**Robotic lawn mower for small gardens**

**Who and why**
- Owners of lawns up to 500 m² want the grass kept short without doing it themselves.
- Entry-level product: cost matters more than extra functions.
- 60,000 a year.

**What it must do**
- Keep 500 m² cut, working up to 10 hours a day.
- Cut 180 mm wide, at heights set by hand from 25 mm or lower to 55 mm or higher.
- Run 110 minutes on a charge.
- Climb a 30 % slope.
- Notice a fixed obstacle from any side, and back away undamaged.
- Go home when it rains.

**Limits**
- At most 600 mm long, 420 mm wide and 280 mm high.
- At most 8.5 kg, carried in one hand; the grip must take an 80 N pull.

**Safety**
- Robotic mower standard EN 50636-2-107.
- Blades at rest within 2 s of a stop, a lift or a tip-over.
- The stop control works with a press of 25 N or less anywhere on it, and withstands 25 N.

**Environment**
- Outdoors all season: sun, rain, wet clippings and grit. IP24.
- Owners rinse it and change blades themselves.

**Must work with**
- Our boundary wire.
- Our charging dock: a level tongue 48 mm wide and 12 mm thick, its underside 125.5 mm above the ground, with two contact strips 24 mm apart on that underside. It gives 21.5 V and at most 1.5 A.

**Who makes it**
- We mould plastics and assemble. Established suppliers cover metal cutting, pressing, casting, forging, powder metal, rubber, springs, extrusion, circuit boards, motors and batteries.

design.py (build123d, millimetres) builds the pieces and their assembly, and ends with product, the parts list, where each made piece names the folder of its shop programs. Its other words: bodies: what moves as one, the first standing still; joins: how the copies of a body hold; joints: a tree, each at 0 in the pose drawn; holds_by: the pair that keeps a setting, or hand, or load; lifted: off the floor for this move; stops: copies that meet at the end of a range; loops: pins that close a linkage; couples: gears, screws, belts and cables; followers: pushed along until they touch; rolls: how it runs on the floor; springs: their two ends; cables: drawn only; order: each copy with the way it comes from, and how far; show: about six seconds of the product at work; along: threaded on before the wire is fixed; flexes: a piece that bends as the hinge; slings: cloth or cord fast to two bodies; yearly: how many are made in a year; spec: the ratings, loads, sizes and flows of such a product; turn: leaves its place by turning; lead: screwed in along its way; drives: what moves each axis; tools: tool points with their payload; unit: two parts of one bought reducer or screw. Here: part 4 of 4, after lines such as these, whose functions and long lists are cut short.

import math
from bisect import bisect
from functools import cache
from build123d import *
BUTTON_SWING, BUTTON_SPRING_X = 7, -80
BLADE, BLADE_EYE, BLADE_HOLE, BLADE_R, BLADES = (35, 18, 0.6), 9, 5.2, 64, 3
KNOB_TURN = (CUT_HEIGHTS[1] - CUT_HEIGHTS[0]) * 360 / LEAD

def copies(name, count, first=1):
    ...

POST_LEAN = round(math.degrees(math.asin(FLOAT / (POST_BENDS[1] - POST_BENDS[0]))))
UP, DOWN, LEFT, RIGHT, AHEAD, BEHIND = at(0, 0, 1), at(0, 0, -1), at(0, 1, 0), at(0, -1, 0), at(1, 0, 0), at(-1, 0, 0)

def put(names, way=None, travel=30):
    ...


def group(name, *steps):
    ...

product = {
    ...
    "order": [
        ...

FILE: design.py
        group("shell", put("Top shell-1"), put("@console", DOWN, 180), put(copies("Tray screw", 6), DOWN), put("@panel", UP, 70), put(copies("Top panel screw", 7), DOWN),
              put("Rear panel-1", DOWN, 80), put(copies("Rear panel screw", 4), DOWN), put("@skirt", DOWN, 120), put(copies("Skirt screw", 8), DOWN)),
        put("Shell plug-1", UP), put("@shell", UP, 220),
        put("Blade guard-1", DOWN), put(copies("Guard screw", 3), DOWN),
        group("disc", put("Blade disc-1"), put(copies("Blade insert", BLADES), DOWN), put(copies("Blade", BLADES), DOWN), put(copies("Blade screw", BLADES), DOWN)),
        put("@disc", DOWN), put(copies("Disc screw", 3), DOWN),
        group("pack", put("Battery-1"), put(["Battery pad-1", "Battery plug-1"], UP)), put("@pack", DOWN, 100),
        put("Hatch gasket-1", DOWN), put("Battery hatch-1", DOWN), put(copies("Hatch screw", 4), DOWN),
    ],
    "show": [
        {"move": {"height lid": 85}, "seconds": 0.7}, {"move": {"knob": KNOB_TURN / 4}, "seconds": 0.8}, {"move": {"height lid": 0, "keypad lid": 85}, "seconds": 0.7}, {"move": {"keypad lid": 0}, "seconds": 0.5},
        {"move": {"roll": 500, "cutter": -2880}, "seconds": 2, "steady": True}, {"move": {"float": POST_LEAN - 1, "cutter": -3240}, "seconds": 0.25},
        {"move": {"float": 0, "roll": 250, "cutter": -4320}, "seconds": 1}, {"move": {"stop": BUTTON_SWING}, "seconds": 0.3}, {"move": {"stop": 0}, "seconds": 0.3},
    ],
    "spec": {"size": [372, 526, 252], "grams": 7500, "volts": 18, "watts": 19.5, "ip": 24, "run_hours": 1.83,
             "loads": [{"on": "Carry handle-1", "newtons": 80, "way": BEHIND}, {"joint": "stop", "newtons": 25}]},
}
